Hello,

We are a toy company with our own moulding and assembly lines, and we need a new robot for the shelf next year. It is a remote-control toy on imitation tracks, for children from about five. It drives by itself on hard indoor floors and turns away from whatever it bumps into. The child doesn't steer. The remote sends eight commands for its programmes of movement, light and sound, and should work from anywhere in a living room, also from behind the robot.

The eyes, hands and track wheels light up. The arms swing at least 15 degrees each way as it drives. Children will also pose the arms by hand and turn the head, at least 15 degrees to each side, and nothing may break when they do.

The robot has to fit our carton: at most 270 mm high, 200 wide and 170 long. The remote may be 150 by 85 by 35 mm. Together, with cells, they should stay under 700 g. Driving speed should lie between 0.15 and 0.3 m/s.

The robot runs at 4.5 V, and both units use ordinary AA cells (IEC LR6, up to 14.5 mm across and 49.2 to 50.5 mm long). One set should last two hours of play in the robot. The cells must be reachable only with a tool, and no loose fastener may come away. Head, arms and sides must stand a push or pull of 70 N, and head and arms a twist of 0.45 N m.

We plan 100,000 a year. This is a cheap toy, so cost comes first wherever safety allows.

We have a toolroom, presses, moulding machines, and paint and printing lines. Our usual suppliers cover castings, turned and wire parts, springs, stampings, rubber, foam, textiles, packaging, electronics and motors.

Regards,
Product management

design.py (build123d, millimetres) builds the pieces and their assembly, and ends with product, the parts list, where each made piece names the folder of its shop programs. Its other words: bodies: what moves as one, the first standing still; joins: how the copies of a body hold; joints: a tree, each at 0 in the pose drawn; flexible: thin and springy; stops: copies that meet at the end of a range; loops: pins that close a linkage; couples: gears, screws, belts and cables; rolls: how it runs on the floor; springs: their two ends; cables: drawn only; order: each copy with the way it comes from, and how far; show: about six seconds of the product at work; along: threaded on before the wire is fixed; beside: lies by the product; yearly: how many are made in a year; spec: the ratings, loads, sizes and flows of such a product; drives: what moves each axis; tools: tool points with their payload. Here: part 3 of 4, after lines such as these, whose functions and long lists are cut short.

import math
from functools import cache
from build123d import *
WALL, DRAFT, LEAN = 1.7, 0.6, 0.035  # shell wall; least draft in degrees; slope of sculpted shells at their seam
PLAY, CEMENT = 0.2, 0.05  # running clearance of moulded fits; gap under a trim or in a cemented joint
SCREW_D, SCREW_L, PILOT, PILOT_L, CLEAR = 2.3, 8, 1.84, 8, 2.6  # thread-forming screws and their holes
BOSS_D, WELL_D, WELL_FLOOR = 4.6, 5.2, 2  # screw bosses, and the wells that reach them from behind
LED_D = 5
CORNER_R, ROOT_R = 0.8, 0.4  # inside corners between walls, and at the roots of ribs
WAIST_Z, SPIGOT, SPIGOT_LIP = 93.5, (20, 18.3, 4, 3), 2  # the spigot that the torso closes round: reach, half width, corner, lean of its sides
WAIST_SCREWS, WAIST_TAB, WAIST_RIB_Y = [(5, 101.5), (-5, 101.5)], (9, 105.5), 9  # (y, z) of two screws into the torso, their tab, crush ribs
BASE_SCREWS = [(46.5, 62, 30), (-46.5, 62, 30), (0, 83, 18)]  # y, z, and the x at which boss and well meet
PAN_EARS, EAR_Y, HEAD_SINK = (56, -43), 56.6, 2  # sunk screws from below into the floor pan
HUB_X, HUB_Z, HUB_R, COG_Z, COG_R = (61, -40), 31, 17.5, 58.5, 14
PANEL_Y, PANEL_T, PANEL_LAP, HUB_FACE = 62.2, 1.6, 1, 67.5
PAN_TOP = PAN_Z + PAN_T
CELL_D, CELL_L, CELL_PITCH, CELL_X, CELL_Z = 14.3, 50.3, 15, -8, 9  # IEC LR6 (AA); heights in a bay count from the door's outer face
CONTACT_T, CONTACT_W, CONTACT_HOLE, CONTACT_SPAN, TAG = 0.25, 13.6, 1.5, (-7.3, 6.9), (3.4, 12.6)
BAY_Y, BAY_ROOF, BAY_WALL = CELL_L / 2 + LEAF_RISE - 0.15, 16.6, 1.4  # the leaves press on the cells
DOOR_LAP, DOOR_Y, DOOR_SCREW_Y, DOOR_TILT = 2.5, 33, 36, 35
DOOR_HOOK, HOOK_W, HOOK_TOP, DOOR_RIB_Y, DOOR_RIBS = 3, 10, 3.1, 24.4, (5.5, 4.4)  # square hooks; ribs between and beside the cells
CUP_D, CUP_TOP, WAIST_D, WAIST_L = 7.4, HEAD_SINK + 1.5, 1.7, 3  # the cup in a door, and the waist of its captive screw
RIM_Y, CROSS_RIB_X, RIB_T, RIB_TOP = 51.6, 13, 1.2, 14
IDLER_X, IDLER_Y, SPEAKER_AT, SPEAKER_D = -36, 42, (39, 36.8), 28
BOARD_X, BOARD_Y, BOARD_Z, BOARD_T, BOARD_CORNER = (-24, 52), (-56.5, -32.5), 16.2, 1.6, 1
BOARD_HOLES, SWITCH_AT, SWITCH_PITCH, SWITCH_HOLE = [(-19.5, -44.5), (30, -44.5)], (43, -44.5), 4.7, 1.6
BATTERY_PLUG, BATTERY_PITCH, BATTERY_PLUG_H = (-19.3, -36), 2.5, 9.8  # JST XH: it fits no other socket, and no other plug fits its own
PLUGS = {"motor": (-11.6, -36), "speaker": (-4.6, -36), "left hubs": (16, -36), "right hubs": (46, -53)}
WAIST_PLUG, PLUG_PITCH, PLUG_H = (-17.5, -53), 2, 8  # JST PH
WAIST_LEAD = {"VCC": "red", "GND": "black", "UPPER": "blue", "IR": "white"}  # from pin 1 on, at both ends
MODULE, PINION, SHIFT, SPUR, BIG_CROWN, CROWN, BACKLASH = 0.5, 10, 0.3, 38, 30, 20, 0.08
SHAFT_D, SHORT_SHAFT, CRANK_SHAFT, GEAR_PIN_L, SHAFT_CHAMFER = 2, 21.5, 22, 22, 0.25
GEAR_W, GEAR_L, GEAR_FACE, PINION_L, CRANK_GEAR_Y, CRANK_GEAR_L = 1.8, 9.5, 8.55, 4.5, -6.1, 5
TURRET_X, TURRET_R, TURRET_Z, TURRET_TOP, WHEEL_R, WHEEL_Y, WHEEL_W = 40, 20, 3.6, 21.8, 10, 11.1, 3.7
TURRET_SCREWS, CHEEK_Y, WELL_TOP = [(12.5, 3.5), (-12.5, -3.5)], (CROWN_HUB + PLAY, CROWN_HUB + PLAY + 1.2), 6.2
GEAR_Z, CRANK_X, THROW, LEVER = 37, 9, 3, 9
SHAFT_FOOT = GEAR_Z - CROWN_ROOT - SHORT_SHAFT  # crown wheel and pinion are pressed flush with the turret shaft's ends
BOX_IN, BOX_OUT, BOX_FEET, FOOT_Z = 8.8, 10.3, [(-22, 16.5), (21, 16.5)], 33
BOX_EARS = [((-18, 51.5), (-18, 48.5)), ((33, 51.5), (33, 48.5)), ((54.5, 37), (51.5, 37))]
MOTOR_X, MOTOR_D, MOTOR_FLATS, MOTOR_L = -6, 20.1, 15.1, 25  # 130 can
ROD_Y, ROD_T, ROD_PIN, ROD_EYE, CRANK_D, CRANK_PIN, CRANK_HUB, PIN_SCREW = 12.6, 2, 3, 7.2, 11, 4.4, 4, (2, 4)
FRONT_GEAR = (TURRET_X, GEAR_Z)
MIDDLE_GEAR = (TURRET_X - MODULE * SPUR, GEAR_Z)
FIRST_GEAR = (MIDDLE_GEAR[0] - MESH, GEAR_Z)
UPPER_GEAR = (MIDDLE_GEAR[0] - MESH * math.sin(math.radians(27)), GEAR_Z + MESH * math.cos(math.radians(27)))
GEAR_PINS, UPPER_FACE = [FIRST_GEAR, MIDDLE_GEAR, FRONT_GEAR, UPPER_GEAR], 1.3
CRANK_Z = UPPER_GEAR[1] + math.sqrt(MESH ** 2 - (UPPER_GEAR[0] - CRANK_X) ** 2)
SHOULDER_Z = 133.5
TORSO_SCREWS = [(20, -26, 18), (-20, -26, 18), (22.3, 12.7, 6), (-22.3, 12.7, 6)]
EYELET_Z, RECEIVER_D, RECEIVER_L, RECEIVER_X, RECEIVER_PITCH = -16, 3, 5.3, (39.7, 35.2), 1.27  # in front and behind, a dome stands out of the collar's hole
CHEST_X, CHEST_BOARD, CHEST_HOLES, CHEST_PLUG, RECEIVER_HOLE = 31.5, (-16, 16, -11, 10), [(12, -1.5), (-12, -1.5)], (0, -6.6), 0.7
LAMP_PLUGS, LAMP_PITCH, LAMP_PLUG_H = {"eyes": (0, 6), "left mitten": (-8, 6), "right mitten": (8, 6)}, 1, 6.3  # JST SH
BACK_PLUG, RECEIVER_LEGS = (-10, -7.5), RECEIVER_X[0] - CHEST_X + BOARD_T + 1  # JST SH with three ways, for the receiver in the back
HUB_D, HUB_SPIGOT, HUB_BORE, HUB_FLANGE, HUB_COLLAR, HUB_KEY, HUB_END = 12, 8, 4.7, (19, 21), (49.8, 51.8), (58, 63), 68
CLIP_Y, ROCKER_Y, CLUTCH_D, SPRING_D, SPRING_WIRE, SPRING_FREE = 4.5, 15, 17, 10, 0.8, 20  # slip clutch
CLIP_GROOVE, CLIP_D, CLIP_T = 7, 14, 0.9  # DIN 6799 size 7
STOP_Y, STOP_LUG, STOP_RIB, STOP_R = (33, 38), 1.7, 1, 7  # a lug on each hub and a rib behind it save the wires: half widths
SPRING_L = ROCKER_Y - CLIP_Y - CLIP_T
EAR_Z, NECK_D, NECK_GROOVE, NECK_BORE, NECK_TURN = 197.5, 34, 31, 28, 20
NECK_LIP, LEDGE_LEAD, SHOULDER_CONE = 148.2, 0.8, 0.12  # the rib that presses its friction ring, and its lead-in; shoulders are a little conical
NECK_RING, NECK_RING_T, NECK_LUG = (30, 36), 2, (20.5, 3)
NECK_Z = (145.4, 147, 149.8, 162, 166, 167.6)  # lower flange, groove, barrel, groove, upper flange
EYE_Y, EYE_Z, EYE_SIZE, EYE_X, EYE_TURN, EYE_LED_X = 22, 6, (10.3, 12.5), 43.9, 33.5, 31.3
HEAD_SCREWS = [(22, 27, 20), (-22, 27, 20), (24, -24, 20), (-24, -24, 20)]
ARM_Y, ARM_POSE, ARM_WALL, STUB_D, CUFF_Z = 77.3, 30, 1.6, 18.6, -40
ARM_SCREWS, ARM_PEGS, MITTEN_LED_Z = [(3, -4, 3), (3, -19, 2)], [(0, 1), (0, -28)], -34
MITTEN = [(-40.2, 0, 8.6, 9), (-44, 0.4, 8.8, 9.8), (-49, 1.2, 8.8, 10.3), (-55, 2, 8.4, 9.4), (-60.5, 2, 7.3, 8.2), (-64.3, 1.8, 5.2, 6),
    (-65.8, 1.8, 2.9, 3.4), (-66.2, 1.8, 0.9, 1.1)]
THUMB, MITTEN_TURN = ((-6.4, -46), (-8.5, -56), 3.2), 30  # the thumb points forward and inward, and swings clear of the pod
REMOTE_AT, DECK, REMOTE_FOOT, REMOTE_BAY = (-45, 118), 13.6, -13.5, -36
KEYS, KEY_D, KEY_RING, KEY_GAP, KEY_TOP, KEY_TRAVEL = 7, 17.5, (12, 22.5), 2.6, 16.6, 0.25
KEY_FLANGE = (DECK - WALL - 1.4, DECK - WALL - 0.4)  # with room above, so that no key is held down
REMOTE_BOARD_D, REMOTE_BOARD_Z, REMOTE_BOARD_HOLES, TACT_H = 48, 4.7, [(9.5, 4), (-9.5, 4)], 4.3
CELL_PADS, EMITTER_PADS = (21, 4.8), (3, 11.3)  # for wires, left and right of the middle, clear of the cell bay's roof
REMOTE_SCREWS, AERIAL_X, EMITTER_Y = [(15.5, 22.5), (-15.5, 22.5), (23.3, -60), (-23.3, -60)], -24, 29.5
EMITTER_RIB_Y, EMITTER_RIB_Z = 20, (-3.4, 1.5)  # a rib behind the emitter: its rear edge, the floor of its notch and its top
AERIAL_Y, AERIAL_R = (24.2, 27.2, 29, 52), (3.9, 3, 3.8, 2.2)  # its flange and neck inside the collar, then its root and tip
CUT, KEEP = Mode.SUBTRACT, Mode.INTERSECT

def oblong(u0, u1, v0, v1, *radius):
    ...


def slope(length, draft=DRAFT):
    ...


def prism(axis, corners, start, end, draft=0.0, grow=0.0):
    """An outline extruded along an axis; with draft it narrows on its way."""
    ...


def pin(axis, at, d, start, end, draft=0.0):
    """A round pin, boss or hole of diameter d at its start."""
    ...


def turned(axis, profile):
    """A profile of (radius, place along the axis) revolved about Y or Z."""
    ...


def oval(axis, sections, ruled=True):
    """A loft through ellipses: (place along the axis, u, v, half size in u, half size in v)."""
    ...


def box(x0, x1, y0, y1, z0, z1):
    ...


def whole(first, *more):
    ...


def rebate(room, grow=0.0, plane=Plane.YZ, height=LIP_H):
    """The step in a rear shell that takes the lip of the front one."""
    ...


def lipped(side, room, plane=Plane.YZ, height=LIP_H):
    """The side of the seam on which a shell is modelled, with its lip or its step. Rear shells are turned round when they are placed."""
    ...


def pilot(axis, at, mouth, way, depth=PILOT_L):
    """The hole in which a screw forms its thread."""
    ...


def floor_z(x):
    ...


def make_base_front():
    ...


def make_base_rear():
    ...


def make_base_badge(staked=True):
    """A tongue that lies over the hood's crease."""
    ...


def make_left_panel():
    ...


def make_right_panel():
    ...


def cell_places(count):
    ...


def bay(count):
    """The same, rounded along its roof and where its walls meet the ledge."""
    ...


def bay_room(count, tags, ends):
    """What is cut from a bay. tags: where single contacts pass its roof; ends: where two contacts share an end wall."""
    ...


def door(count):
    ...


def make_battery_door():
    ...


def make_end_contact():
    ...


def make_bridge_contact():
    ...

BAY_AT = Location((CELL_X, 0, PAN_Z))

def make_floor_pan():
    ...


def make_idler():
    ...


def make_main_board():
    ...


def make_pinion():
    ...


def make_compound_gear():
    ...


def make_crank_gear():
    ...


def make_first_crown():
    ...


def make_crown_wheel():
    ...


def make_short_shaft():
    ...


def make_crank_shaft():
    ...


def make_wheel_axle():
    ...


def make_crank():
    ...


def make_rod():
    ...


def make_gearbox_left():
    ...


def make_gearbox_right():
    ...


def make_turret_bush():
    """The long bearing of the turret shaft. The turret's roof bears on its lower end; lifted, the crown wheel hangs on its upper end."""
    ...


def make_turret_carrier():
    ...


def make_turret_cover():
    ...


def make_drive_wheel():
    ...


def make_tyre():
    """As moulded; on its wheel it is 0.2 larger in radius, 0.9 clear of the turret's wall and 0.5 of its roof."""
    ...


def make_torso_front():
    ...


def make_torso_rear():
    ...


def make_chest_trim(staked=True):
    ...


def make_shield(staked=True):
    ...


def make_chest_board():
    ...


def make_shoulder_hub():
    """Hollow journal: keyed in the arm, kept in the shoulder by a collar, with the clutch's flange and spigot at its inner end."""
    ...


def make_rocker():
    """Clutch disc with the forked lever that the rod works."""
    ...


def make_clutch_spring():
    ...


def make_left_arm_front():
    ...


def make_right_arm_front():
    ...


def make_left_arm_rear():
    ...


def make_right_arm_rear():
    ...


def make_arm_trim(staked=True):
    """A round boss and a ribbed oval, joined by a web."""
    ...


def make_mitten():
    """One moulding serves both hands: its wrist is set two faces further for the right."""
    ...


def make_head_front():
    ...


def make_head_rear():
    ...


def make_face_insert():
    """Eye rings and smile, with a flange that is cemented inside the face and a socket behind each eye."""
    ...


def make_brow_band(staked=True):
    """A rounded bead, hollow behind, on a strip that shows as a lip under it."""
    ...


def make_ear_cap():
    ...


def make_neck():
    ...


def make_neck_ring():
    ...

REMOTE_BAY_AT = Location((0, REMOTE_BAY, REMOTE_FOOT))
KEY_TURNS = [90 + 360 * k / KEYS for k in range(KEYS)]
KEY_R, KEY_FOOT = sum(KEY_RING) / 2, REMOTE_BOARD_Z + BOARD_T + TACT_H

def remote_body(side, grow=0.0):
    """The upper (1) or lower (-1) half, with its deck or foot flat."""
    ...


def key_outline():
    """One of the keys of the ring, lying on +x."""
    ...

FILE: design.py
def emitter_seat(grow=0.0):
    return pin("Y", (0, 0), LED_D + 0.1 + 2 * grow, EMITTER_Y, 40)


def emitter_rib():
    """It stands between the emitter's legs and takes a push on the dome. Under the emitter it runs on into the nose."""
    back, (floor, top) = EMITTER_Y - 1 - CEMENT, EMITTER_RIB_Z
    notch = [(back, floor, ROOT_R), (45, floor), (45, 5), (back - slope(5 - floor), 5)]
    return prism("Z", oblong(-RIB_T / 2, RIB_T / 2, EMITTER_RIB_Y, 40), REMOTE_FOOT + 1, top, DRAFT).cut(prism("X", notch, -RIB_T, RIB_T))


def remote_ears(grow=0.0):
    return [oval("X", [(s * (x + grow), -1, 0, max(a + grow, 1), max(b + grow, 0.8))
        for x, a, b in ((28, 14.5, 10.5), (35.5, 14, 10), (37, 12.5, 8.6), (37.8, 1, 0.8))]) for s in (1, -1)]


def remote_room(grow):
    return [remote_body(1, grow), *remote_ears(grow)]


def remote_seam(side):
    return Plane((0, 0, 0), x_dir=(1, 0, 0), z_dir=(0, 0, side))


def aerial_seat(grow=0.0):
    flange, neck, step = AERIAL_R[0] + 0.15 + grow, AERIAL_R[1] + 0.05 + grow, AERIAL_Y[1] + 0.05 + grow
    return Pos(X=AERIAL_X) * turned("Y", [(0, 19), (flange, 19), (flange, step), (neck, step + 0.05), (neck, 31), (0, 31)])


def aerial_core():
    return pin("Y", (0, 0), 3.8, AERIAL_Y[0] - 1, AERIAL_Y[3] - 3, 2)


def make_aerial():
    """Soft, so that it bends and does not break; the shells close round its neck."""
    (y0, y1, y2, y3), (flange, neck, root, tip) = AERIAL_Y, AERIAL_R
    with BuildPart() as aerial:
        add(turned("Y", [(0, y0), (flange, y0, 0.5), (flange, y1), (neck, y1), (neck, y2 + 0.05), (root, y2 + 0.05, 0.3), (tip, y3, 1.6), (0, y3 + 0.2)]))
        add(aerial_core(), mode=CUT)
    return aerial.part


def remote_shell(side):
    aerial = Pos(X=AERIAL_X) * turned("Y", [(0, 17), (5.6, 17), (5.2, AERIAL_Y[2] - 0.05, 1), (0, AERIAL_Y[2] + 0.05)])  # its collar
    waist = [prism("Z", [(s * 14, -36, 2), (s * 40, -29), (s * 40, -45), (s * 14, -41, 2)], -20, 20) for s in (1, -1)]
    half = box(-50, 50, -90, 60, 0, side * 30)
    posts = [pin("Z", at, BOSS_D, 0, 20, -DRAFT) if side > 0 else pin("Z", at, WELL_D + 2.4, 1, -20, -DRAFT) for at in REMOTE_SCREWS]
    posts += [emitter_rib()] if side < 0 else []
    with BuildPart() as shell:
        add(remote_body(side))
        add([*remote_ears(), aerial, *(band & remote_body(side, 0.5) & box(-45, 45, -50, -20, REMOTE_FOOT + 0.6, 20) for band in waist)])
        add([remote_body(side, -WALL), *remote_ears(-WALL)], mode=CUT)
        add(lipped(side, remote_room, remote_seam(side)), mode=KEEP)
        add([post & whole(remote_body(side, -WALL / 2) & half, remote_body(-side, -WALL - 0.15)) for post in posts])
        if side > 0:
            add([pilot("Z", at, 0, 1, 11.5 if at[1] > 0 else 9) for at in REMOTE_SCREWS], mode=CUT)
            add([pin("Z", (0, 0), KEY_D + 0.5, 9, 20), *(Rot(Z=turn) * prism("Z", key_outline(), 9, 20, grow=0.25) for turn in KEY_TURNS)], mode=CUT)
            add(oval("Z", [(z, 0, -73, a, a * 1.45) for z, a in ((DECK - 0.6, 17), (DECK + 1, 18.5))]), mode=CUT)  # thumb rest
            add([box(x - w, x + w, AERIAL_Y[0] - 1, 40, -2, 0) for x, w in ((0, LED_D / 2 + 0.5), (AERIAL_X, AERIAL_R[0] + 0.3))], mode=CUT)  # gaps in the lip
        else:
            add([REMOTE_BAY_AT * bay(2), *(pin("Z", at, BOSS_D, REMOTE_BOARD_Z, REMOTE_FOOT + 1, -DRAFT) for at in REMOTE_BOARD_HOLES)])
            add([REMOTE_BAY_AT * cut for cut in bay_room(2, [(x, -1) for x in cell_places(2)], [(0, -1)])], mode=CUT)
            add([*(pilot("Z", at, REMOTE_BOARD_Z, -1) for at in REMOTE_BOARD_HOLES), *rebate(remote_room, plane=remote_seam(side))], mode=CUT)
            add([whole(pin("Z", at, BOSS_D + 0.25, 2, 0), pin("Z", at, CLEAR, 1, -5), pin("Z", at, WELL_D, -WELL_FLOOR, -20, -DRAFT))
                for at in REMOTE_SCREWS], mode=CUT)
        add([emitter_seat(), aerial_seat()], mode=CUT)
    return shell.part


def make_remote_top():
    return remote_shell(1)


def make_remote_bottom():
    return remote_shell(-1)


def make_remote_door():
    return door(2)


def key(cap, flange, hollow, at):
    with BuildPart() as button:
        add([cap, flange])
        add(hollow, mode=CUT)
        add(pin("Z", at, 2.6, KEY_FOOT, KEY_TOP - 1, -1))  # stem on the switch
    return button.part


def make_centre_key():
    r, under = KEY_D / 2, KEY_FLANGE[1]
    return key(turned("Z", [(0, under - 0.5), (r, under - 0.5), (r - 0.1, KEY_TOP, 0.9), (0, KEY_TOP)]), pin("Z", (0, 0), KEY_D + 2, *KEY_FLANGE),
        pin("Z", (0, 0), KEY_D - 2.6, 9, KEY_TOP - 1.4, 1), (0, 0))


def make_ring_key():
    return key(prism("Z", key_outline(), KEY_FLANGE[1] - 0.5, KEY_TOP, 2), prism("Z", key_outline(), *KEY_FLANGE, grow=0.9),
        prism("Z", key_outline(), 9, KEY_TOP - 1.4, 1, -1.2), (KEY_R, 0))


def make_remote_board():
    with BuildPart() as board:
        with BuildSketch():
            Circle(REMOTE_BOARD_D / 2)
            with Locations(*REMOTE_BOARD_HOLES):
                Circle(1.35, mode=CUT)
        extrude(amount=BOARD_T)
    return board.part


# ---------------------------------------------------------------- bought parts


def screw(d, length, collar=0.0):
    """Thread-forming pan head with a cross recess; collar: the diameter of its washer."""
    r, head = 0.95 * d, 0.83 * d
    rim = [(collar / 2, 0), (collar / 2, 0.5), (r, 0.5)] if collar else [(r, 0)]
    with BuildPart() as part:
        add(turned("Z", [(0, -length), (0.25, -length), (d / 2, 0.8 * d - length), (d / 2, 0), *rim, (r, head, 0.9), (0, head)]))
        add([box(-a, a, -b, b, head - 1, head) for a, b in ((1.1, 0.25), (0.25, 1.1))], mode=CUT)
    return part.part


def make_screw():
    return screw(SCREW_D, SCREW_L)


def make_door_screw():
    with BuildPart() as captive:
        add(screw(SCREW_D, SCREW_L))
        add(turned("Z", oblong(WAIST_D / 2, SCREW_D, -WAIST_L, 0)), mode=CUT)
    return captive.part


def make_pin_screw():
    return screw(*PIN_SCREW, 6.2)


def make_gear_pin():
    with BuildPart() as dowel:
        Cylinder(SHAFT_D / 2, GEAR_PIN_L, align=(Align.CENTER, Align.CENTER, Align.MIN))
        chamfer(dowel.edges().filter_by(GeomType.CIRCLE), 0.2)
    return dowel.part


def make_clip():
    gap = 0.44 * CLIP_GROOVE
    with BuildPart() as clip:
        with BuildSketch():
            Circle(CLIP_D / 2)
            Circle(CLIP_GROOVE / 2, mode=CUT)
            Polygon((0, -gap), (CLIP_D, -gap), (CLIP_D, gap), (0, gap), align=None, mode=CUT)
        extrude(amount=CLIP_T)
    return clip.part


def make_led():
    with BuildPart() as led:
        add(turned("Z", [(0, 0), (2.9, 0), (2.9, 1), (LED_D / 2, 1), (LED_D / 2, 8.6, 2.4), (0, 8.6)]))
        add([box(x - 0.25, x + 0.25, -0.25, 0.25, -4, 0) for x in (-1.27, 1.27)])
    return led.part


def make_receiver():
    """A round package that looks along +z; in front its three legs go through the chest board, behind they take wires."""
    r, legs = RECEIVER_D / 2, RECEIVER_LEGS
    with BuildPart() as receiver:
        add(turned("Z", [(0, 0), (r + 0.4, 0), (r + 0.4, 1), (r, 1), (r, RECEIVER_L, r - 0.05), (0, RECEIVER_L)]))
        add([box(RECEIVER_PITCH * k - 0.2, RECEIVER_PITCH * k + 0.2, -0.2, 0.2, -legs, 0) for k in (-1, 0, 1)])
    return receiver.part


def make_cell():
    r = CELL_D / 2
    with BuildPart() as cell:
        add(turned("Z", [(0, 0), (r, 0, 0.5), (r, CELL_L - 1.2, 0.5), (2.55, CELL_L - 1.2), (2.55, CELL_L), (0, CELL_L)]))
    return cell.part


def make_motor():
    with BuildPart() as motor:
        for less, top, length in ((0, 0, MOTOR_L - 5), (1, 5 - MOTOR_L, 5)):  # steel can, plastic end cap
            with BuildSketch(Plane.XY.offset(top)):
                Circle((MOTOR_D - less) / 2)
                Rectangle(MOTOR_D + 1, MOTOR_FLATS - less, mode=KEEP)
            extrude(amount=-length)
        fillet(motor.faces().sort_by(Axis.Z)[-1].edges(), 0.9)
        add([pin("Z", (0, 0), 6.1, 0, 1.6), pin("Z", (0, 0), 6.1, -MOTOR_L, -MOTOR_L - 1.5),
            *(box(x - 0.2, x + 0.2, -1, 1, -MOTOR_L - 3, -MOTOR_L) for x in (-6.6, 6.6))])
        add(pin("Z", (0, 0), SHAFT_D + 0.04, -2.6, 2), mode=CUT)
    return motor.part


def make_motor_shaft():
    with BuildPart() as spindle:
        add(pin("Z", (0, 0), SHAFT_D, -2.5, 9))
        chamfer(spindle.edges().group_by(Axis.Z)[-1], 0.2)
    return spindle.part


def make_speaker():
    """Basket, magnet, gasket and solder pads; the sound goes to +z."""
    r = SPEAKER_D / 2
    with BuildPart() as speaker:
        add(turned("Z", [(0, -2.6), (11, -2.6), (11.2, -0.6), (r - 2, -0.6), (r - 2, 0), (r, 0), (r, -1.1), (11.7, -1.1), (11.4, -3.1), (6.75, -3.1),
            (6.75, -5, 0.5), (0, -5)]))
        add(box(-2.6, 2.6, -10.7, -7.1, -3.7, -3.1))
    return speaker.part


def make_speaker_cone():
    with BuildPart() as cone:
        add(turned("Z", [(0, -0.8), (4.8, -2), (9.2, -0.6), (11.98, -0.6), (11.98, -0.35), (9.2, -0.35), (4.8, -1.75), (0, -0.55)]))
    return cone.part


def make_switch():
    with BuildPart() as body:
        add([box(-6.35, 6.35, -3.45, 3.45, 0, 8), *(box(x - 0.6, x + 0.6, -0.2, 0.2, -3.2, 0) for x in (-SWITCH_PITCH, 0, SWITCH_PITCH))])
        add(box(-4.1, 4.1, -1.6, 1.6, 7, 9), mode=CUT)
    return body.part


def make_switch_lever():
    with BuildPart() as lever:
        add(box(-4, 0, -1.5, 1.5, 7.05, 12))
    return lever.part


def make_key_switch():
    with BuildPart() as body:
        add([box(-3, 3, -3, 3, 0, 3.5), *(box(-4.5, 4.5, y - 0.35, y + 0.35, 0, 0.3) for y in (-2.25, 2.25))])
        add(pin("Z", (0, 0), 3.7, 2.2, 4), mode=CUT)
    return body.part


def make_key_button():
    with BuildPart() as button:
        add(pin("Z", (0, 0), 3.5, 2.2 + KEY_TRAVEL, TACT_H))
    return button.part


def plug(ways):
    """A JST PH socket with its keyed plug in it."""
    x = ways + 0.95
    with BuildPart() as part:
        add([box(-x, x, -2.25, 2.25, 0, 6), box(0.05 - x, x - 0.05, -1.6, 1.6, 6, PLUG_H)])
        add(box(1.4 - x, x - 1.4, 1.7, 3, 1.8, 7), mode=CUT)
    return part.part


def make_plug():
    return plug(2)


def make_waist_plug():
    return plug(len(WAIST_LEAD))


def make_battery_plug():
    """A JST XH socket with its keyed plug in it."""
    with BuildPart() as part:
        add([box(-3.7, 3.7, -3.4, 2.35, 0, 7), box(-3.65, 3.65, -2.6, 1.5, 7, BATTERY_PLUG_H)])
        add([box(x - 0.75, x + 0.75, 1.6, 3, 2.2, 8) for x in (-BATTERY_PITCH / 2, BATTERY_PITCH / 2)], mode=CUT)
    return part.part


def small_plug(ways):
    """A JST SH socket with its keyed plug in it."""
    x = ways / 2 + 1
    with BuildPart() as part:
        add([box(-x, x, -1.45, 1.45, 0, 4.25), box(0.5 - x, x - 0.5, -1.4, 1.4, 4.25, LAMP_PLUG_H)])
    return part.part


def make_lamp_plug():
    return small_plug(2)


def make_receiver_plug():
    return small_plug(3)


# ---------------------------------------------------------------- places

AHEAD, BACK, LEFT, RIGHT, UP, DOWN = (1, 0, 0), (-1, 0, 0), (0, 1, 0), (0, -1, 0), (0, 0, 1), (0, 0, -1)
SIDES = (1, -1)  # left, right


def aim(at, z_dir, turn=0.0):
    """A place with its z along an axis of the robot, turned about it."""
    return Plane(at, x_dir=UP if z_dir[0] else AHEAD, z_dir=z_dir).location * Rot(Z=turn)


def meshed(driver, turn, teeth, wheel, wheel_teeth):
    """How far a gear is turned so that its teeth fall between those of its neighbour."""
    line = math.degrees(math.atan2(wheel[1] - driver[1], wheel[0] - driver[0]))
    return line + 180 + 180 / wheel_teeth - (turn - line) * teeth / wheel_teeth


CRANK_AT = (CRANK_X, CRANK_Z)
FRONT_TURN = -90
MIDDLE_TURN = meshed(FRONT_GEAR, FRONT_TURN, SPUR, MIDDLE_GEAR, SPUR)
FIRST_TURN = meshed(MIDDLE_GEAR, MIDDLE_TURN, SPUR, FIRST_GEAR, PINION)
UPPER_TURN = meshed(MIDDLE_GEAR, MIDDLE_TURN, PINION, UPPER_GEAR, SPUR)

CRANK_TURN = meshed(UPPER_GEAR, UPPER_TURN, PINION, CRANK_AT, SPUR)
MOTOR_TURN = 90 + 180 / PINION - (FIRST_TURN - 180) * BIG_CROWN / PINION

TURNED = Rot(Z=180)
TORSO_AT, HEAD_AT, REMOTE_PLACE = Pos(Z=SHOULDER_Z), Pos(Z=EAR_Z), Location((*REMOTE_AT, -REMOTE_FOOT), (0, 0, -90))
ARM_AT = {s: Location((0, s * ARM_Y, SHOULDER_Z), (0, -ARM_POSE, 0)) for s in SIDES}
HAND = {1: Location(), -1: TURNED}
MOTOR_AT = aim((MOTOR_X, 0, GEAR_Z), AHEAD)
SPEAKER_PLACE, SWITCH_PLACE = aim((*SPEAKER_AT, PAN_TOP + 1), DOWN), aim((*SWITCH_AT, BOARD_Z), DOWN)
BOARD_TOP = BOARD_Z + BOARD_T
REMOTE_CELLS = REMOTE_PLACE * REMOTE_BAY_AT
KEY_SPOTS = [Location(), *(Rot(Z=turn) * Pos(X=KEY_R) * Rot(Z=90) for turn in KEY_TURNS)]
LEDS = [*(aim((x, s * (HUB_FACE - 10.8), HUB_Z), (0, s, 0)) for s in SIDES for x in HUB_X),
    *(aim((EYE_LED_X - 1, s * EYE_Y, EAR_Z + EYE_Z), AHEAD) for s in SIDES),
        *(ARM_AT[s] * aim((0, 0, MITTEN_LED_Z + 1), DOWN) for s in SIDES)]
EMITTER_AT = REMOTE_PLACE * aim((0, EMITTER_Y - 1, 0), LEFT)
RECEIVERS = [TORSO_AT * aim((s * RECEIVER_X[s < 0], 0, EYELET_Z), (s, 0, 0), 90) for s in (1, -1)]  # in the chest, in the back
CHEST_AT = TORSO_AT * Plane((CHEST_X, 0, EYELET_Z), x_dir=RIGHT, z_dir=BACK).location


def contact_at(bay, x, end):
    return bay * Plane((x, end * BAY_Y, CELL_Z), x_dir=(end, 0, 0), z_dir=(0, -end, 0)).location


END_CONTACTS = [contact_at(BAY_AT, CELL_PITCH, 1), contact_at(BAY_AT, -CELL_PITCH, -1), *(contact_at(REMOTE_CELLS, x, -1) for x in cell_places(2))]
BRIDGES = [contact_at(BAY_AT, -CELL_PITCH / 2, 1), contact_at(BAY_AT, CELL_PITCH / 2, -1), contact_at(REMOTE_CELLS, 0, 1)]
CELLS = [bay * aim((x, -(-1) ** k * CELL_L / 2, CELL_Z), (0, (-1) ** k, 0)) for bay, count in ((BAY_AT, 3), (REMOTE_CELLS, 2))
    for k, x in enumerate(cell_places(count))]
SCREWS = {
    "turret": [aim((TURRET_X + x, y, WELL_TOP - 1.5), DOWN) for x, y in TURRET_SCREWS],
    "gearbox": [aim((x, -3, z), RIGHT) for (x, z), _ in BOX_EARS],
    "feet": [aim((x, s * y, FOOT_Z + 1.8), UP) for x, y in BOX_FEET for s in SIDES],
    "board": [aim((*at, BOARD_TOP), UP) for at in BOARD_HOLES],
    "base": [aim((x - WELL_FLOOR, y, z), BACK) for y, z, x in BASE_SCREWS],
    "pan": [aim((x, s * EAR_Y, floor_z(x) + HEAD_SINK), DOWN) for x in PAN_EARS for s in SIDES],
    "chest board": [CHEST_AT * Pos(*at, BOARD_T) for at in CHEST_HOLES],
    "waist": [aim((SPIGOT[0] - WALL, y, z), BACK) for y, z in WAIST_SCREWS],
    "torso": [TORSO_AT * aim((x - WELL_FLOOR, y, z), BACK) for y, z, x in TORSO_SCREWS],
    "head": [HEAD_AT * aim((x - WELL_FLOOR, y, z), BACK) for y, z, x in HEAD_SCREWS],
    "left arm": [ARM_AT[1] * aim((x - WELL_FLOOR, y, z), BACK) for y, z, x in ARM_SCREWS],
    "right arm": [ARM_AT[-1] * aim((x - WELL_FLOOR, -y, z), BACK) for y, z, x in ARM_SCREWS],
    "remote board": [REMOTE_PLACE * aim((*at, REMOTE_BOARD_Z + BOARD_T), UP) for at in REMOTE_BOARD_HOLES],
    "remote": [REMOTE_PLACE * aim((*at, -WELL_FLOOR), DOWN) for at in REMOTE_SCREWS],
}

if __name__ == "__main__":
    pan_screw, pin_screw, led, cell, pinion, compound, crown, short_shaft, gear_pin = (
        make_screw(), make_pin_screw(), make_led(), make_cell(), make_pinion(), make_compound_gear(), make_crown_wheel(), make_short_shaft(),
            make_gear_pin())
    wheel, tyre, idler, crank, rod, hub, rocker, spring, clip = (
        make_drive_wheel(), make_tyre(), make_idler(), make_crank(), make_rod(), make_shoulder_hub(), make_rocker(), make_clutch_spring(),
            make_clip())
    ear, arm_trim, mitten, end_contact, bridge, socket, ring_key, key_switch, key_button = (
        make_ear_cap(), make_arm_trim(), make_mitten(), make_end_contact(), make_bridge_contact(), make_plug(), make_ring_key(), make_key_switch(),
            make_key_button())
    assembly = Compound(children=[
        TURNED * make_base_rear(),  # Base rear-1
        Location() * make_base_front(),  # Base front-1
        Location() * make_base_badge(),  # Base badge-1
        Location() * make_left_panel(),  # Left panel-1
        Location() * make_right_panel(),  # Right panel-1
        Location() * make_floor_pan(),  # Floor pan-1
        BAY_AT * make_battery_door(),  # Battery door-1
        *[place * end_contact for place in END_CONTACTS],  # End contact
        *[place * bridge for place in BRIDGES],  # Bridge contact
        *[place * cell for place in CELLS],  # Cell
        *[aim((IDLER_X, s * IDLER_Y, WHEEL_R), LEFT) * idler for s in SIDES],  # Idler
        *[aim((IDLER_X, s * IDLER_Y, WHEEL_R), LEFT) * short_shaft for s in SIDES],  # Idler axle
        SPEAKER_PLACE * make_speaker(),  # Speaker-1
        SPEAKER_PLACE * make_speaker_cone(),  # Speaker cone-1
        Pos(Z=BOARD_Z) * make_main_board(),  # Main board-1
        SWITCH_PLACE * make_switch(),  # Power switch-1
        SWITCH_PLACE * make_switch_lever(),  # Power switch lever-1
        Pos(*BATTERY_PLUG, BOARD_TOP) * make_battery_plug(),  # Battery plug-1
        *[Pos(*at, BOARD_TOP) * socket for at in PLUGS.values()],  # Plug
        *[place * make_waist_plug() for place in (Pos(*WAIST_PLUG, BOARD_TOP), CHEST_AT * Pos(*CHEST_PLUG, BOARD_T))],  # Waist plug
        Location() * make_gearbox_left(),  # Gearbox left-1
        Location() * make_gearbox_right(),  # Gearbox right-1
        MOTOR_AT * make_motor(),  # Motor-1
        MOTOR_AT * make_motor_shaft(),  # Motor shaft-1
        aim((MOTOR_X + 9.2 - PINION_L, 0, GEAR_Z), AHEAD, MOTOR_TURN) * pinion,  # Pinion-1
        aim((TURRET_X, 0, SHAFT_FOOT + PINION_L), DOWN, 90 + 180 / PINION) * pinion,  # Pinion-2
        *[aim((x, -GEAR_PIN_L / 2, z), LEFT) * gear_pin for x, z in GEAR_PINS],  # Gear pin
        aim((FIRST_GEAR[0], 0, GEAR_Z), LEFT, -FIRST_TURN) * make_first_crown(),  # First crown-1
        aim((MIDDLE_GEAR[0], GEAR_FACE, GEAR_Z), RIGHT, MIDDLE_TURN) * compound,  # Compound gear-1
        aim((FRONT_GEAR[0], GEAR_FACE, GEAR_Z), RIGHT, FRONT_TURN) * compound,  # Compound gear-2
        aim((UPPER_GEAR[0], UPPER_FACE, UPPER_GEAR[1]), RIGHT, UPPER_TURN) * compound,  # Compound gear-3
        aim((CRANK_X, CRANK_GEAR_Y, CRANK_Z), LEFT, -CRANK_TURN) * make_crank_gear(),  # Crank gear-1
        aim((CRANK_X, 0, CRANK_Z), LEFT) * make_crank_shaft(),  # Crank shaft-1
        *[Pos(CRANK_X, 0, CRANK_Z) * HAND[s] * crank for s in SIDES],  # Crank
        *[Plane((CRANK_X + s * THROW, s * ROD_Y, CRANK_Z), (-s * THROW, 0, SHOULDER_Z - CRANK_Z), (0, s, 0)).location * rod for s in SIDES],  # Rod
        *[aim((CRANK_X + s * THROW, s * (ROD_Y + ROD_T + PLAY), CRANK_Z), (0, s, 0)) * pin_screw for s in SIDES],  # Crank screw
        aim((TURRET_X, 0, GEAR_Z), DOWN, 270 + 180 / CROWN) * crown,  # Crown wheel-1
        aim((TURRET_X, 0, WHEEL_R), LEFT, 270) * crown,  # Crown wheel-2
        Pos(TURRET_X, 0, SHAFT_FOOT + SHORT_SHAFT / 2) * short_shaft,  # Turret shaft-1
        Pos(X=TURRET_X) * make_turret_bush(),  # Turret bush-1
        Pos(X=TURRET_X) * make_turret_carrier(),  # Turret carrier-1
        Pos(X=TURRET_X) * make_turret_cover(),  # Turret cover-1
        aim((TURRET_X, 0, WHEEL_R), LEFT) * make_wheel_axle(),  # Wheel axle-1
        *[aim((TURRET_X, s * WHEEL_Y, WHEEL_R), (0, s, 0)) * wheel for s in SIDES],  # Drive wheel
        *[aim((TURRET_X, s * WHEEL_Y, WHEEL_R), (0, s, 0)) * tyre for s in SIDES],  # Tyre
        TORSO_AT * make_torso_front(),  # Torso front-1
        TORSO_AT * TURNED * make_torso_rear(),  # Torso rear-1
        TORSO_AT * make_chest_trim(),  # Chest trim-1
        TORSO_AT * make_shield(),  # Shield-1
        CHEST_AT * make_chest_board(),  # Chest board-1
        *[place * make_receiver() for place in RECEIVERS],  # Receiver
        *[CHEST_AT * Pos(*at, BOARD_T) * make_lamp_plug() for at in LAMP_PLUGS.values()],  # Lamp plug
        CHEST_AT * Pos(*BACK_PLUG, BOARD_T) * make_receiver_plug(),  # Receiver plug-1
        *[TORSO_AT * Rot(Y=-ARM_POSE) * HAND[s] * hub for s in SIDES],  # Shoulder hub
        *[TORSO_AT * Rot(X=90 - 90 * s) * rocker for s in SIDES],  # Rocker
        *[aim((0, s * (ROCKER_Y - SPRING_L), SHOULDER_Z), (0, s, 0)) * spring for s in SIDES],  # Clutch spring
        *[aim((0, s * CLIP_Y, SHOULDER_Z), (0, s, 0)) * clip for s in SIDES],  # Clip
        ARM_AT[1] * make_left_arm_front(),  # Left arm front-1
        ARM_AT[1] * TURNED * make_left_arm_rear(),  # Left arm rear-1
        ARM_AT[-1] * make_right_arm_front(),  # Right arm front-1
        ARM_AT[-1] * TURNED * make_right_arm_rear(),  # Right arm rear-1
        *[ARM_AT[s] * arm_trim for s in SIDES],  # Arm trim
        *[ARM_AT[s] * HAND[s] * Rot(Z=s * MITTEN_TURN) * mitten for s in SIDES],  # Mitten
        Location() * make_neck(),  # Neck-1
        Pos(Z=(NECK_Z[1] + NECK_LIP - NECK_RING_T) / 2) * make_neck_ring(),  # Neck ring-1
        HEAD_AT * make_head_front(),  # Head front-1
        HEAD_AT * TURNED * make_head_rear(),  # Head rear-1
        HEAD_AT * make_face_insert(),  # Face insert-1
        HEAD_AT * make_brow_band(),  # Brow band-1
        *[HEAD_AT * HAND[s] * ear for s in SIDES],  # Ear cap
        *[place * led for place in LEDS],  # LED
        *[place * pan_screw for places in SCREWS.values() for place in places],  # Screw
        *[bay * aim((0, DOOR_SCREW_Y, HEAD_SINK), DOWN) * make_door_screw() for bay in (BAY_AT, REMOTE_CELLS)],  # Door screw
        REMOTE_PLACE * make_remote_top(),  # Remote top-1
        REMOTE_PLACE * make_remote_bottom(),  # Remote bottom-1
        REMOTE_PLACE * Pos(X=AERIAL_X) * make_aerial(),  # Aerial-1
        REMOTE_CELLS * make_remote_door(),  # Remote door-1
        REMOTE_PLACE * Pos(Z=REMOTE_BOARD_Z) * make_remote_board(),  # Remote board-1
        REMOTE_PLACE * make_centre_key(),  # Centre key-1
        *[REMOTE_PLACE * Rot(Z=turn) * ring_key for turn in KEY_TURNS],  # Ring key
        *[REMOTE_PLACE * spot * Pos(Z=KEY_FOOT - TACT_H) * key_switch for spot in KEY_SPOTS],  # Key switch
        *[REMOTE_PLACE * spot * Pos(Z=KEY_FOOT - TACT_H) * key_button for spot in KEY_SPOTS],  # Key button
        EMITTER_AT * led,  # Emitter-1
    ])


# ---------------------------------------------------------------- the product


def copies(name, *numbers):
    return [f"{name}-{n}" for n in numbers or (1,)]


def screws(group):
    first = 1 + sum(len(SCREWS[g]) for g in list(SCREWS)[:list(SCREWS).index(group)])
    return copies("Screw", *range(first, first + len(SCREWS[group])))


def made(folder, material, finish, **more):
    return {"folder": folder, "material": material, "finish": finish, **more}


def hinge(name, on, at, axis, **more):
    return {"name": name, "type": "hinge", "on": on, "moves": name, "at": list(at), "axis": list(axis), **more}


def put(names, way=None, travel=30, **more):
    return {"put": [names] if isinstance(names, str) else names, **({"from": list(way), "travel": travel} if way else {}), **more}


def spot(place, x=0.0, y=0.0, z=0.0):
    return tuple((place * Pos(x, y, z)).position)


def wire(d, colour, *way):
    """A wire along corners, which it rounds; a name in the way says which body carries what follows."""
    body, corners = "base", []
    for step in way:
        if isinstance(step, str):
            body = step
        else:
            corners.append((body, Vector(step)))
    legs = [b - a for (_, a), (_, b) in zip(corners, corners[1:])]
    share = [leg.length * (0.98 if k in (0, len(legs) - 1) else 0.49) for k, leg in enumerate(legs)]
    through = [(corners[0][0], corners[0][1], legs[0])]
    for k, (carrier, at) in enumerate(corners[1:-1]):
        back = min(share[k], share[k + 1], 6)
        through += [(carrier, at - legs[k].normalized() * back, legs[k]), (carrier, at + legs[k + 1].normalized() * back, legs[k + 1])]
    through.append((corners[-1][0], corners[-1][1], legs[-1]))
    through = [p for k, p in enumerate(through) if k in (0, len(through) - 1) or min((p[1] - through[k - 1][1]).length,
        (p[1] - through[-1][1]).length) > 0.7]
    return {"d": d, "finish": f"{colour} plastic",
        "through": [[b, [round(v, 2) for v in at], [round(v, 3) for v in leg.normalized()]] for b, at, leg in through]}


def from_plug(at, number, ways=2, rise=4.7, pitch=PLUG_PITCH, height=PLUG_H):
    """A wire's start at one pin of a plug on the main board."""
    x = at[0] + pitch * (number - (ways + 1) / 2)
    return (x, at[1], BOARD_TOP + height), (x, at[1], BOARD_TOP + height + rise)


def from_chest(at, across, height, rise=7):
    """The same on the chest board; across: how far the pin lies from the middle of its plug."""
    return [spot(CHEST_AT, at[0] + across, at[1], BOARD_T + height + z) for z in (0, rise)]


def led_leg(k, pole, back=0.0):
    return spot(LEDS[k], 1.27 * pole, 0, -4 - back)


def harness():
    """Red is plus: it runs from pin 1 of its plug to the anode or the plus tag."""
    wires = []
    for p, number, colour in ((1, 1, "red"), (-1, 2, "black")):
        tag = spot(END_CONTACTS[p < 0], 0, TAG[1] - 0.8, CONTACT_T)
        round_the_back = [(-38 - p, -22, 28), (-38 - p, 22 + p, 28)]
        start = from_plug(BATTERY_PLUG, number, pitch=BATTERY_PITCH, height=BATTERY_PLUG_H)
        wires.append(wire(1, colour, *start, (-21, -22, 30.5), (-39, -22, 28), (-39, 21, 28), (tag[0], 21, 28), tag) if p > 0 else wire(1, colour,
            *start, (-19, -20.5, 31), (-30, -20.5, 29), (-30, -25, 28), tag))
        x, z, start = MOTOR_X - MOTOR_L - 3, GEAR_Z + 6.6 * p, from_plug(PLUGS["motor"], number)
        wires.append(wire(1, colour, *start, (start[0][0], -22, 30.5), (x - 1, -21, 29.5), (x - 1, -13, z - 2 * (p > 0)), (x + 0.5, -1, z)))
        start = from_plug(PLUGS["speaker"], number, rise=3.8)
        wires.append(wire(0.8, colour, *start, (start[0][0], -24 - p, 29.6), *round_the_back, (30, 24 + p, 27), (SPEAKER_AT[0] + 1.4 * p, 46, 24),
            spot(SPEAKER_PLACE, 1.4 * p, -9, -3.7)))
        start = from_plug(PLUGS["left hubs"], number)
        wires.append(wire(0.8, colour, *start, (start[0][0], -24 - p, 30.5), *round_the_back, (HUB_X[1] + 1.27 * p, 40, 28), led_leg(1, p)))
        wires.append(wire(0.8, colour, *from_plug(PLUGS["right hubs"], number), (50, -44, HUB_Z + p), led_leg(2, p, 9), led_leg(2, p)))
        for k in (0, 2):  # on from one hub to the other
            wires.append(wire(0.8, colour, led_leg(k, p), led_leg(k, p, 6 + p), (10, (1 - k) * (46.7 - p), 38), led_leg(k + 1, p, 6 + p),
                led_leg(k + 1, p)))
        lamp = {name: from_chest(at, -p * LAMP_PITCH / 2, LAMP_PLUG_H) for name, at in LAMP_PLUGS.items()}
        wires.append(wire(0.8, colour, *lamp["eyes"], (11, p / 2, 139), "head", (-2 + p, 0, 160), (-2 + p, 0, 182), (-10 + p, -8, 196),
            led_leg(5, p, 22), led_leg(5, p)))
        wires.append(wire(0.8, colour, "head", led_leg(5, p), led_leg(5, p, 8), led_leg(4, p, 8), led_leg(4, p)))
        for k, (s, name) in enumerate(zip(SIDES, ("left", "right"))):
            x, z = 0.5 * p, SHOULDER_Z
            wires.append(wire(0.8, colour, *lamp[f"{name} mitten"], (11, s * 4 + x, 115), (x, -s * 1.5, 115), (x, -s * 1.5, z), f"{name} arm",
                (x, s * 22, z), spot(ARM_AT[s], x, -s * 4, 0), spot(ARM_AT[s], 1.27 * p, -s * 4, -22), led_leg(6 + k, p)))
        tag, (x, y) = END_CONTACTS[2 + (p > 0)], CELL_PADS
        wires.append(wire(0.8, colour, spot(tag, 0, TAG[1] - 1.7, CONTACT_T),
            *(spot(REMOTE_PLACE, p * u, v, w) for u, v, w in ((9, -52, 7), (19.5, -42, 6.5), (19.5, -24, 0), (x, y, -2), (x, y, REMOTE_BOARD_Z)))))
        wires.append(wire(0.8, colour, spot(EMITTER_AT, 1.27 * p, 0, -4),
            *(spot(REMOTE_PLACE, *at) for at in ((1.27 * p, 19, 0), *((EMITTER_PADS[0] * p, EMITTER_PADS[1], z) for z in (0, REMOTE_BOARD_Z))))))
    for k, colour in enumerate(WAIST_LEAD.values()):  # beside the gearbox and behind the rods into the torso
        x, start = -13 + 1.1 * k, from_plug(WAIST_PLUG, k + 1, len(WAIST_LEAD))
        end = from_chest(CHEST_PLUG, PLUG_PITCH * (k - (len(WAIST_LEAD) - 1) / 2), PLUG_H, 16)
        wires.append(wire(0.8, colour, *start, (start[0][0], -26, 30.5), (x, -15, 35 + 0.5 * k), (x, -15, 48), (x, -12, 70), (x, -9, 107), *end[::-1]))
    for k, line in enumerate(("VCC", "GND", "IR"), -1):  # to the receiver in the back, with a fold that lets the back stand open
        start, (x, y, z) = from_chest(BACK_PLUG, LAMP_PITCH * k, LAMP_PLUG_H, 36), spot(RECEIVERS[1], -RECEIVER_PITCH * k, 0, -RECEIVER_LEGS)
        ahead, top = x + 5.5 - k, 135 - k
        wires.append(wire(0.8, WAIST_LEAD[line], *start, (*start[1][:2], top), (ahead, -10, top), (ahead, -10, z), (ahead, y, z), (x, y, z)))
    return wires


def arm_steps(n, side, s):
    """The lamp comes on its finished lead, whose plug is pushed through the hub."""
    out = Vector(AHEAD).rotate(Axis.Y, -ARM_POSE)
    return [{"group": f"{side.lower()} clutch", "steps": [
                put(f"Shoulder hub-{n}"), put(f"Rocker-{n}", (0, -s, 0), 20), put(f"Clutch spring-{n}", (0, -s, 0), 20), put(f"Clip-{n}", BACK, 15)]},
            {"group": f"{side.lower()} arm", "steps": [
                put(f"{side} arm front-1"), put(f"Arm trim-{n}", out, 12), put(f"Mitten-{n}", -out),
                put(f"LED-{6 + n}", path=[list(Vector(UP).rotate(Axis.Y, -ARM_POSE) * 5.5), list(-out * 20)]),
                put(f"@{side.lower()} clutch", -out), put(f"{side} arm rear-1", -out), put(screws(f"{side.lower()} arm"), -out)]}]


def door_steps(bay, door_name, screw_name, cells):
    swing = {"at": spot(bay, 0, -DOOR_Y), "axis": list(Vector(spot(bay, 1)) - Vector(spot(bay))), "angle": -DOOR_TILT}
    away = Vector(spot(bay * Rot(X=-DOOR_TILT), 0, DOOR_HOOK)) - Vector(spot(bay))
    return [put(cells, DOWN, 22), put(door_name, turn=swing, path=[list(away), [0, 0, -15]]), put(screw_name, DOWN, 12)]


BLACK, GREEN, SILVER, NATURAL = "#121214 plastic", "#17c532 translucent plastic", "#c9cacc paint", "white plastic"
MOTOR, SWITCH = "small brushed DC motor 130, 4.5 V, 11000 rpm, knurled shaft", "slide switch SPDT, 12.7 x 6.9, 4 mm travel, lever 4"
SPEAKER, TACT = "small loudspeaker 28 x 5, 8 ohm, 0.5 W", "tactile switch 6 x 6 x 4.3, surface mount, 1.6 N"
KEY_CAPS = copies("Centre key") + copies("Ring key", *range(1, KEYS + 1))
ALL_KEYS = range(1, KEYS + 2)
SHAFT_RATIO = BIG_CROWN / PINION * SPUR / PINION * CROWN / PINION  # motor to turret shaft; the wheels turn at half its speed, 0.21 m/s
CRANK_RATIO = BIG_CROWN / PINION * (SPUR / PINION) ** 3
SWING = round(360 * CRANK_RATIO / SHAFT_RATIO, 1)  # the turret shaft's turn for one swing of the arms
STOP_ANGLE = math.degrees(math.atan(STOP_RIB / STOP_R) + math.asin(STOP_LUG / math.hypot(STOP_R, STOP_RIB)))
ARM_RANGE = [math.ceil(STOP_ANGLE - 90 - ARM_POSE), math.floor(270 - STOP_ANGLE - ARM_POSE)]
HAND_FORCE, HAND_TWIST = 70, 0.45  # N and N m, as toys are tested
MOTOR_SPEED, MOTOR_RATED, MOTOR_STALL, MESH_YIELD = 9000 * 6, 0.0007, 0.0035, 0.9  # degrees a second, N m, N m, for each mesh
RATED_AMPS, STALL_AMPS, CHOP_VOLTS, MOTOR_SHUNT, SPEAKER_SHUNT = 0.35, 1.5, 0.2, 0.27, 0.56  # the driver holds each current to CHOP_VOLTS / shunt
MOTOR_PEAK = MOTOR_RATED + (MOTOR_STALL - MOTOR_RATED) * (CHOP_VOLTS / MOTOR_SHUNT - RATED_AMPS) / (STALL_AMPS - RATED_AMPS)


def drive(joint, ratio, meshes, **more):
    gain = ratio * MESH_YIELD ** meshes
    return {"joint": joint, "by": ["Motor-1", "Motor shaft-1"], "rated": round(MOTOR_RATED * gain, 3), "peak": round(MOTOR_PEAK * gain, 3),
        "speed": round(MOTOR_SPEED / ratio), **more}


product = {
    "name": "Remote-control bump-and-go toy robot on imitation tracks",
    "yearly": 100000,
    "pieces": {
        **{name: made(name.lower().replace(" ", "_"), "ABS", BLACK) for name in (
            "Base front", "Base rear", "Floor pan", "Battery door", "Turret carrier", "Turret cover", "Torso front", "Torso rear", "Neck",
                "Head front", "Head rear",
            "Left arm front", "Left arm rear", "Right arm front", "Right arm rear", "Remote top", "Remote bottom", "Remote door")},
        **{name: made(name.lower().replace(" ", "_"), "ABS", GREEN) for name in ("Left panel", "Right panel", "Face insert", "Mitten")},
        **{name: made(name.lower().replace(" ", "_"), "ABS", SILVER, set=True)
            for name in ("Base badge", "Chest trim", "Shield", "Arm trim", "Brow band")},
        "Ear cap": made("ear_cap", "ABS", SILVER),
        **{name: made(name.lower().replace(" ", "_"), "ABS", NATURAL) for name in ("Gearbox left", "Gearbox right", "Centre key", "Ring key")},
        **{name: made(name.lower().replace(" ", "_"), "acetal (POM)", NATURAL) for name in (
            "Pinion", "First crown", "Compound gear", "Crank gear", "Crown wheel", "Crank", "Rod", "Rocker", "Shoulder hub", "Turret bush")},
        "Drive wheel": made("drive_wheel", "acetal (POM)", BLACK),
        "Neck ring": made("neck_ring", "foam", "dark grey foam"),
        "Idler": made("idler", "PP", BLACK),
        "Tyre": made("tyre", "TPE", "dark grey rubber"),
        "Aerial": made("aerial", "TPE", BLACK),
        "Turret shaft": made("short_shaft", "cold-heading steel C10C", "nickel"),
        "Idler axle": made("short_shaft", "cold-heading steel C10C", "nickel"),
        "Crank shaft": made("crank_shaft", "cold-heading steel C10C", "nickel"),
        "Wheel axle": made("wheel_axle", "cold-heading steel C10C", "nickel"),
        "End contact": made("end_contact", "spring steel", "nickel", flexible=True),
        "Bridge contact": made("bridge_contact", "spring steel", "nickel", flexible=True),
        "Clutch spring": made("clutch_spring", "stainless steel 304", "stainless steel"),
        "Main board": made("main_board", "FR4", "green"),
        "Chest board": made("chest_board", "FR4", "green"),
        "Remote board": made("remote_board", "FR4", "green"),
        "Screw": {"bought": f"TAPPING {SCREW_D}x{SCREW_L}"},
        "Crank screw": {"bought": "washer-head screw for plastics 2 x 4", "material": "steel", "finish": "zinc steel", "grams": 0.25,
                        "threads": [{"male": True, "d": PIN_SCREW[0], "pitch": -0.8, "from": [0, 0, 0], "to": [0, 0, -PIN_SCREW[1]]}]},
        "Door screw": {"bought": "captive screw for plastics 2.3 x 8, waisted", "material": "steel", "finish": "zinc steel", "grams": 0.38,
                       "threads": [{"male": True, "d": SCREW_D, "pitch": -1, "from": [0, 0, -WAIST_L], "to": [0, 0, -SCREW_L]}]},
        "Gear pin": {"bought": "ISO2338 2x22"},
        "Clip": {"bought": f"DIN6799 {CLIP_GROOVE}"},
        "Cell": {"bought": "CELL AA", "grams": 23},
        "LED": {"bought": "LED 5", "finish": "green"},
        "Emitter": {"bought": "infrared LED 5 mm, 940 nm, 20 mA", "material": "epoxy", "finish": "clear", "grams": 0.3},
        "Receiver": {"bought": "infrared receiver 38 kHz, 2.7 to 5.5 V, open-collector output, round 3 mm package", "material": "epoxy", "finish": "black plastic", "grams": 0.15},
        "Motor": {"bought": MOTOR, "material": "steel", "finish": "zinc steel", "grams": 16.6},
        "Motor shaft": {"bought": MOTOR, "material": "steel", "finish": "steel", "grams": 0.27},
        "Speaker": {"bought": SPEAKER, "material": "zinc steel", "finish": "zinc steel", "grams": 5.3},
        "Speaker cone": {"bought": SPEAKER, "material": "polyester film", "finish": "black", "grams": 0.16, "flexible": True},
        "Power switch": {"bought": SWITCH, "material": "zinc steel", "finish": "zinc steel", "grams": 1.54},
        "Power switch lever": {"bought": SWITCH, "material": "pom", "finish": "black plastic", "grams": 0.3},
        "Key switch": {"bought": TACT, "material": "pa6", "finish": "black plastic", "grams": 0.25},
        "Key button": {"bought": TACT, "material": "pom", "finish": "grey plastic", "grams": 0.03},
        "Battery plug": {"bought": "JST XH socket and plug, 2 ways, 3 A", "material": "pa6", "finish": NATURAL, "grams": 0.35},
        "Plug": {"bought": "JST PH socket and plug, 2 ways, 2 A", "material": "pa6", "finish": NATURAL, "grams": 0.2},
        "Waist plug": {"bought": "JST PH socket and plug, 4 ways, 2 A", "material": "pa6", "finish": NATURAL, "grams": 0.4},
        "Lamp plug": {"bought": "JST SH socket and plug, 2 ways, 1 A", "material": "pa6", "finish": NATURAL, "grams": 0.08},
        "Receiver plug": {"bought": "JST SH socket and plug, 3 ways, 1 A", "material": "pa6", "finish": NATURAL, "grams": 0.1},
    },
    "bodies": {
        "base": ["Base rear-1"],
        "turret": ["Turret carrier-1", "Turret cover-1", *screws("turret")],
        "wheels": ["Wheel axle-1", "Crown wheel-2", *copies("Drive wheel", 1, 2), *copies("Tyre", 1, 2)],
        "turret shaft": ["Turret shaft-1", "Pinion-2", "Crown wheel-1"],
        "front gear": ["Compound gear-2"], "middle gear": ["Compound gear-1"], "upper gear": ["Compound gear-3"], "first gear": ["First crown-1"],
        "rotor": ["Motor shaft-1", "Pinion-1"],
        "crank": ["Crank shaft-1", "Crank gear-1", *copies("Crank", 1, 2), *copies("Crank screw", 1, 2)],
        "left rod": ["Rod-1"], "right rod": ["Rod-2"], "left shoulder": ["Rocker-1"], "right shoulder": ["Rocker-2"],
        **{f"{side.lower()} arm": [f"{side} arm front-1", f"{side} arm rear-1", f"LED-{6 + n}", *screws(f"{side.lower()} arm"),
            *(f"{name}-{n}" for name in ("Shoulder hub", "Clutch spring", "Clip", "Arm trim", "Mitten"))]
           for n, side in ((1, "Left"), (2, "Right"))},
        "head": ["Head front-1", "Head rear-1", "Neck-1", "Neck ring-1", "Face insert-1", "Brow band-1", *copies("Ear cap", 1, 2),
            *copies("LED", 5, 6), *screws("head")],
        "left idler": ["Idler-1"], "right idler": ["Idler-2"],
        "power switch": ["Power switch lever-1"],
        **{f"key {n}": [cap, f"Key button-{n}"] for n, cap in enumerate(KEY_CAPS, 1)},
    },
    "joins": [
        *([f"Idler axle-{n}", "Floor pan-1", "press"] for n in (1, 2)),
        *([f"Tyre-{n}", f"Drive wheel-{n}", "press"] for n in (1, 2)),
        *([part, "Wheel axle-1", "press"] for part in ("Drive wheel-1", "Drive wheel-2", "Crown wheel-2")),
        *([part, "Turret shaft-1", "press"] for part in ("Pinion-2", "Crown wheel-1")),
        *([part, "Crank shaft-1", "press"] for part in ("Crank gear-1", "Crank-1", "Crank-2")),
        ["Pinion-1", "Motor shaft-1", "press"],
        *([trim, shell, "stake"] for trim, shell in (
            ("Base badge-1", "Base front-1"), ("Chest trim-1", "Torso front-1"), ("Shield-1", "Torso front-1"), ("Brow band-1", "Head front-1"),
            ("Arm trim-1", "Left arm front-1"), ("Arm trim-2", "Right arm front-1"))),
        # all cemented from inside, on bare plastic
        *([part, shell, "glue"] for part, shell in (("Face insert-1", "Head front-1"), ("Speaker-1", "Floor pan-1"), ("Emitter-1", "Remote bottom-1"),
            ("Receiver-2", "Torso rear-1"))),
        *([f"LED-{n}", seat + "-1", "glue"] for n,
            seat in enumerate(("Left panel", "Left panel", "Right panel", "Right panel", "Face insert", "Face insert", "Left arm front",
            "Right arm front"), 1)),
        *([part, "Main board-1", "solder"] for part in ("Power switch-1", "Battery plug-1", "Waist plug-1", *copies("Plug", *range(1, len(PLUGS) + 1)))),
        *([part, "Chest board-1", "solder"] for part in ("Receiver-1", "Waist plug-2", "Receiver plug-1", *copies("Lamp plug", 1, 2, 3))),
        *([part, "Remote board-1", "solder"] for part in copies("Key switch", *ALL_KEYS)),
    ],
    "joints": [
        hinge("turret shaft", "base", (TURRET_X, 0, TURRET_TOP + 2), UP),
        hinge("turret", "turret shaft", (TURRET_X, 0, TURRET_TOP - 2), UP),
        hinge("wheels", "turret", (TURRET_X, 0, WHEEL_R), LEFT),
        *(hinge(name, "base", (x, 0, z), LEFT) for name,
            (x, z) in zip(("first gear", "middle gear", "front gear", "upper gear", "crank"), (*GEAR_PINS, CRANK_AT))),
        hinge("rotor", "base", (MOTOR_X, 0, GEAR_Z), AHEAD),
        *(joint for n, (s, side) in enumerate(zip(SIDES, ("left", "right")), 1) for joint in (
            hinge(f"{side} rod", "crank", (CRANK_X + s * THROW, s * (ROD_Y + 1), CRANK_Z), LEFT),
            hinge(f"{side} shoulder", "base", (0, s * ROCKER_Y, SHOULDER_Z), RIGHT),
            hinge(f"{side} arm", f"{side} shoulder", (0, s * HUB_FLANGE[0], SHOULDER_Z), RIGHT, range=ARM_RANGE,
                holds_by=[f"Rocker-{n}", f"Shoulder hub-{n}"]),
            hinge(f"{side} idler", "base", (IDLER_X, s * IDLER_Y, WHEEL_R), LEFT))),
        hinge("head", "base", (0, 0, NECK_Z[2]), UP, range=[-NECK_TURN, NECK_TURN], holds_by=["Neck ring-1", "Torso rear-1"]),
        {"name": "power switch", "type": "slide", "on": "base", "moves": "power switch", "at": spot(SWITCH_PLACE, z=4), "axis": AHEAD,
            "range": [0, 4]},
        *({"name": f"key {n}", "type": "slide", "on": "base", "moves": f"key {n}", "at": spot(REMOTE_PLACE * at, z=KEY_FOOT), "axis": DOWN,
            "range": [0, KEY_TRAVEL]} for n, at in enumerate(KEY_SPOTS, 1)),
    ],
    "stops": [*({"joint": "head", "at": s * NECK_TURN, "between": ["Neck-1", "Torso rear-1"]} for s in SIDES),
              *({"joint": f"{side} arm", "at": end, "between": [f"Shoulder hub-{n}", "Torso rear-1"]} for n, side in ((1, "left"), (2, "right"))
                  for end in ARM_RANGE)],
    "springs": [{"copy": f"Clutch spring-{n}", "from": [f"{side} arm", [0, s * (ROCKER_Y - SPRING_L), SHOULDER_Z]],
        "to": [f"{side} shoulder", [0, s * ROCKER_Y, SHOULDER_Z]]}
                for n, s, side in ((1, 1, "left"), (2, -1, "right"))],
    "loops": [{"between": [f"{side} rod", f"{side} shoulder"], "at": [LEVER, s * ROCKER_Y, SHOULDER_Z], "axis": LEFT}
        for s, side in zip(SIDES, ("left", "right"))],
    "couples": [
        {"follows": "wheels", "drive": "turret", "ratio": PINION / CROWN, "between": ["Crown wheel-2", "Pinion-2"]},
        {"follows": "front gear", "drive": "turret shaft", "ratio": CROWN / PINION, "between": ["Compound gear-2", "Crown wheel-1"]},
        {"follows": "middle gear", "drive": "front gear", "ratio": -1, "between": ["Compound gear-1", "Compound gear-2"]},
        {"follows": "first gear", "drive": "middle gear", "ratio": -SPUR / PINION, "between": ["First crown-1", "Compound gear-1"]},
        {"follows": "rotor", "drive": "first gear", "ratio": BIG_CROWN / PINION, "between": ["Pinion-1", "First crown-1"]},
        {"follows": "upper gear", "drive": "middle gear", "ratio": -PINION / SPUR, "between": ["Compound gear-3", "Compound gear-1"]},
        {"follows": "crank", "drive": "upper gear", "ratio": -PINION / SPUR, "between": ["Crank gear-1", "Compound gear-3"]},
    ],
    "drives": [drive("turret shaft", SHAFT_RATIO, 4)],

    # the mittens cannot grip
    "tools": [{"on": f"Mitten-{n}", "at": spot(ARM_AT[s], z=MITTEN[-1][0]), "payload_kg": 0} for n, s in enumerate(SIDES, 1)],
    "rolls": {"along": AHEAD, "wheels": [["wheels", "Tyre-1"], ["left idler", "Idler-1"], ["right idler", "Idler-2"]], "driven_by": "wheels"},
    "beside": ["Remote bottom-1"],
    # Rail VCC: 3 AA cells, 4.5 V, through plug J1 (the only JST XH), a 0.75 A resettable fuse, a MOSFET against reversed cells and the slide switch (the only stop: it cuts everything).
    #   Motor, 0.35 A running: bridge B of the driver U4 (1.5 A), plug J2, two 1 mm wires. The bridge holds a stalled motor to 0.74 A (1.6 W, 30 MPa
    #     in the crown teeth), and the controller, which reads the shunt, switches it off after a second at that limit.
    #   Speaker: bridge A of U4, both ways with no standing current, held to 0.36 A (0.5 W), plug J3.
    #   Hub LEDs, 15 mA each: transistor Q2, plugs J4 and J5, 0.8 mm wires.
    #   Waist lead, four 0.8 mm wires from plug J6 up the hip to the chest board: plus, minus, the return of the upper LEDs (transistor Q1) and the
    #     infrared signal. The chest board carries the front receiver, the filter for both, and a plug each for the eyes, the two
    #     mittens and the back receiver. The receivers' open-collector outputs share the signal line.
    # Rail +3V3: regulator U3, 20 mA, for the controller and its memory.
    # Remote: 2 AA cells, 3 V, through a 0.2 A resettable fuse and a MOSFET against reversed cells; a transistor pulses its emitter with 55 mA.
    # There are no brakes, encoders or fans.
    "cables": harness(),
    # Gears and journals are greased. Leads are not steps of the order: those of the base are plugged in before it closes, and the waist lead then
    # hangs out of the hip; it, the lamp leads and the back receiver's lead are plugged into the chest board just before the torso's back goes on
    "order": [
        {"group": "axle", "steps": [put("Wheel axle-1"), put("Crown wheel-2", LEFT), put("Drive wheel-1", LEFT, 10), put("Drive wheel-2", RIGHT, 10),
            put("Tyre-1", LEFT, 10), put("Tyre-2", RIGHT, 10)]},
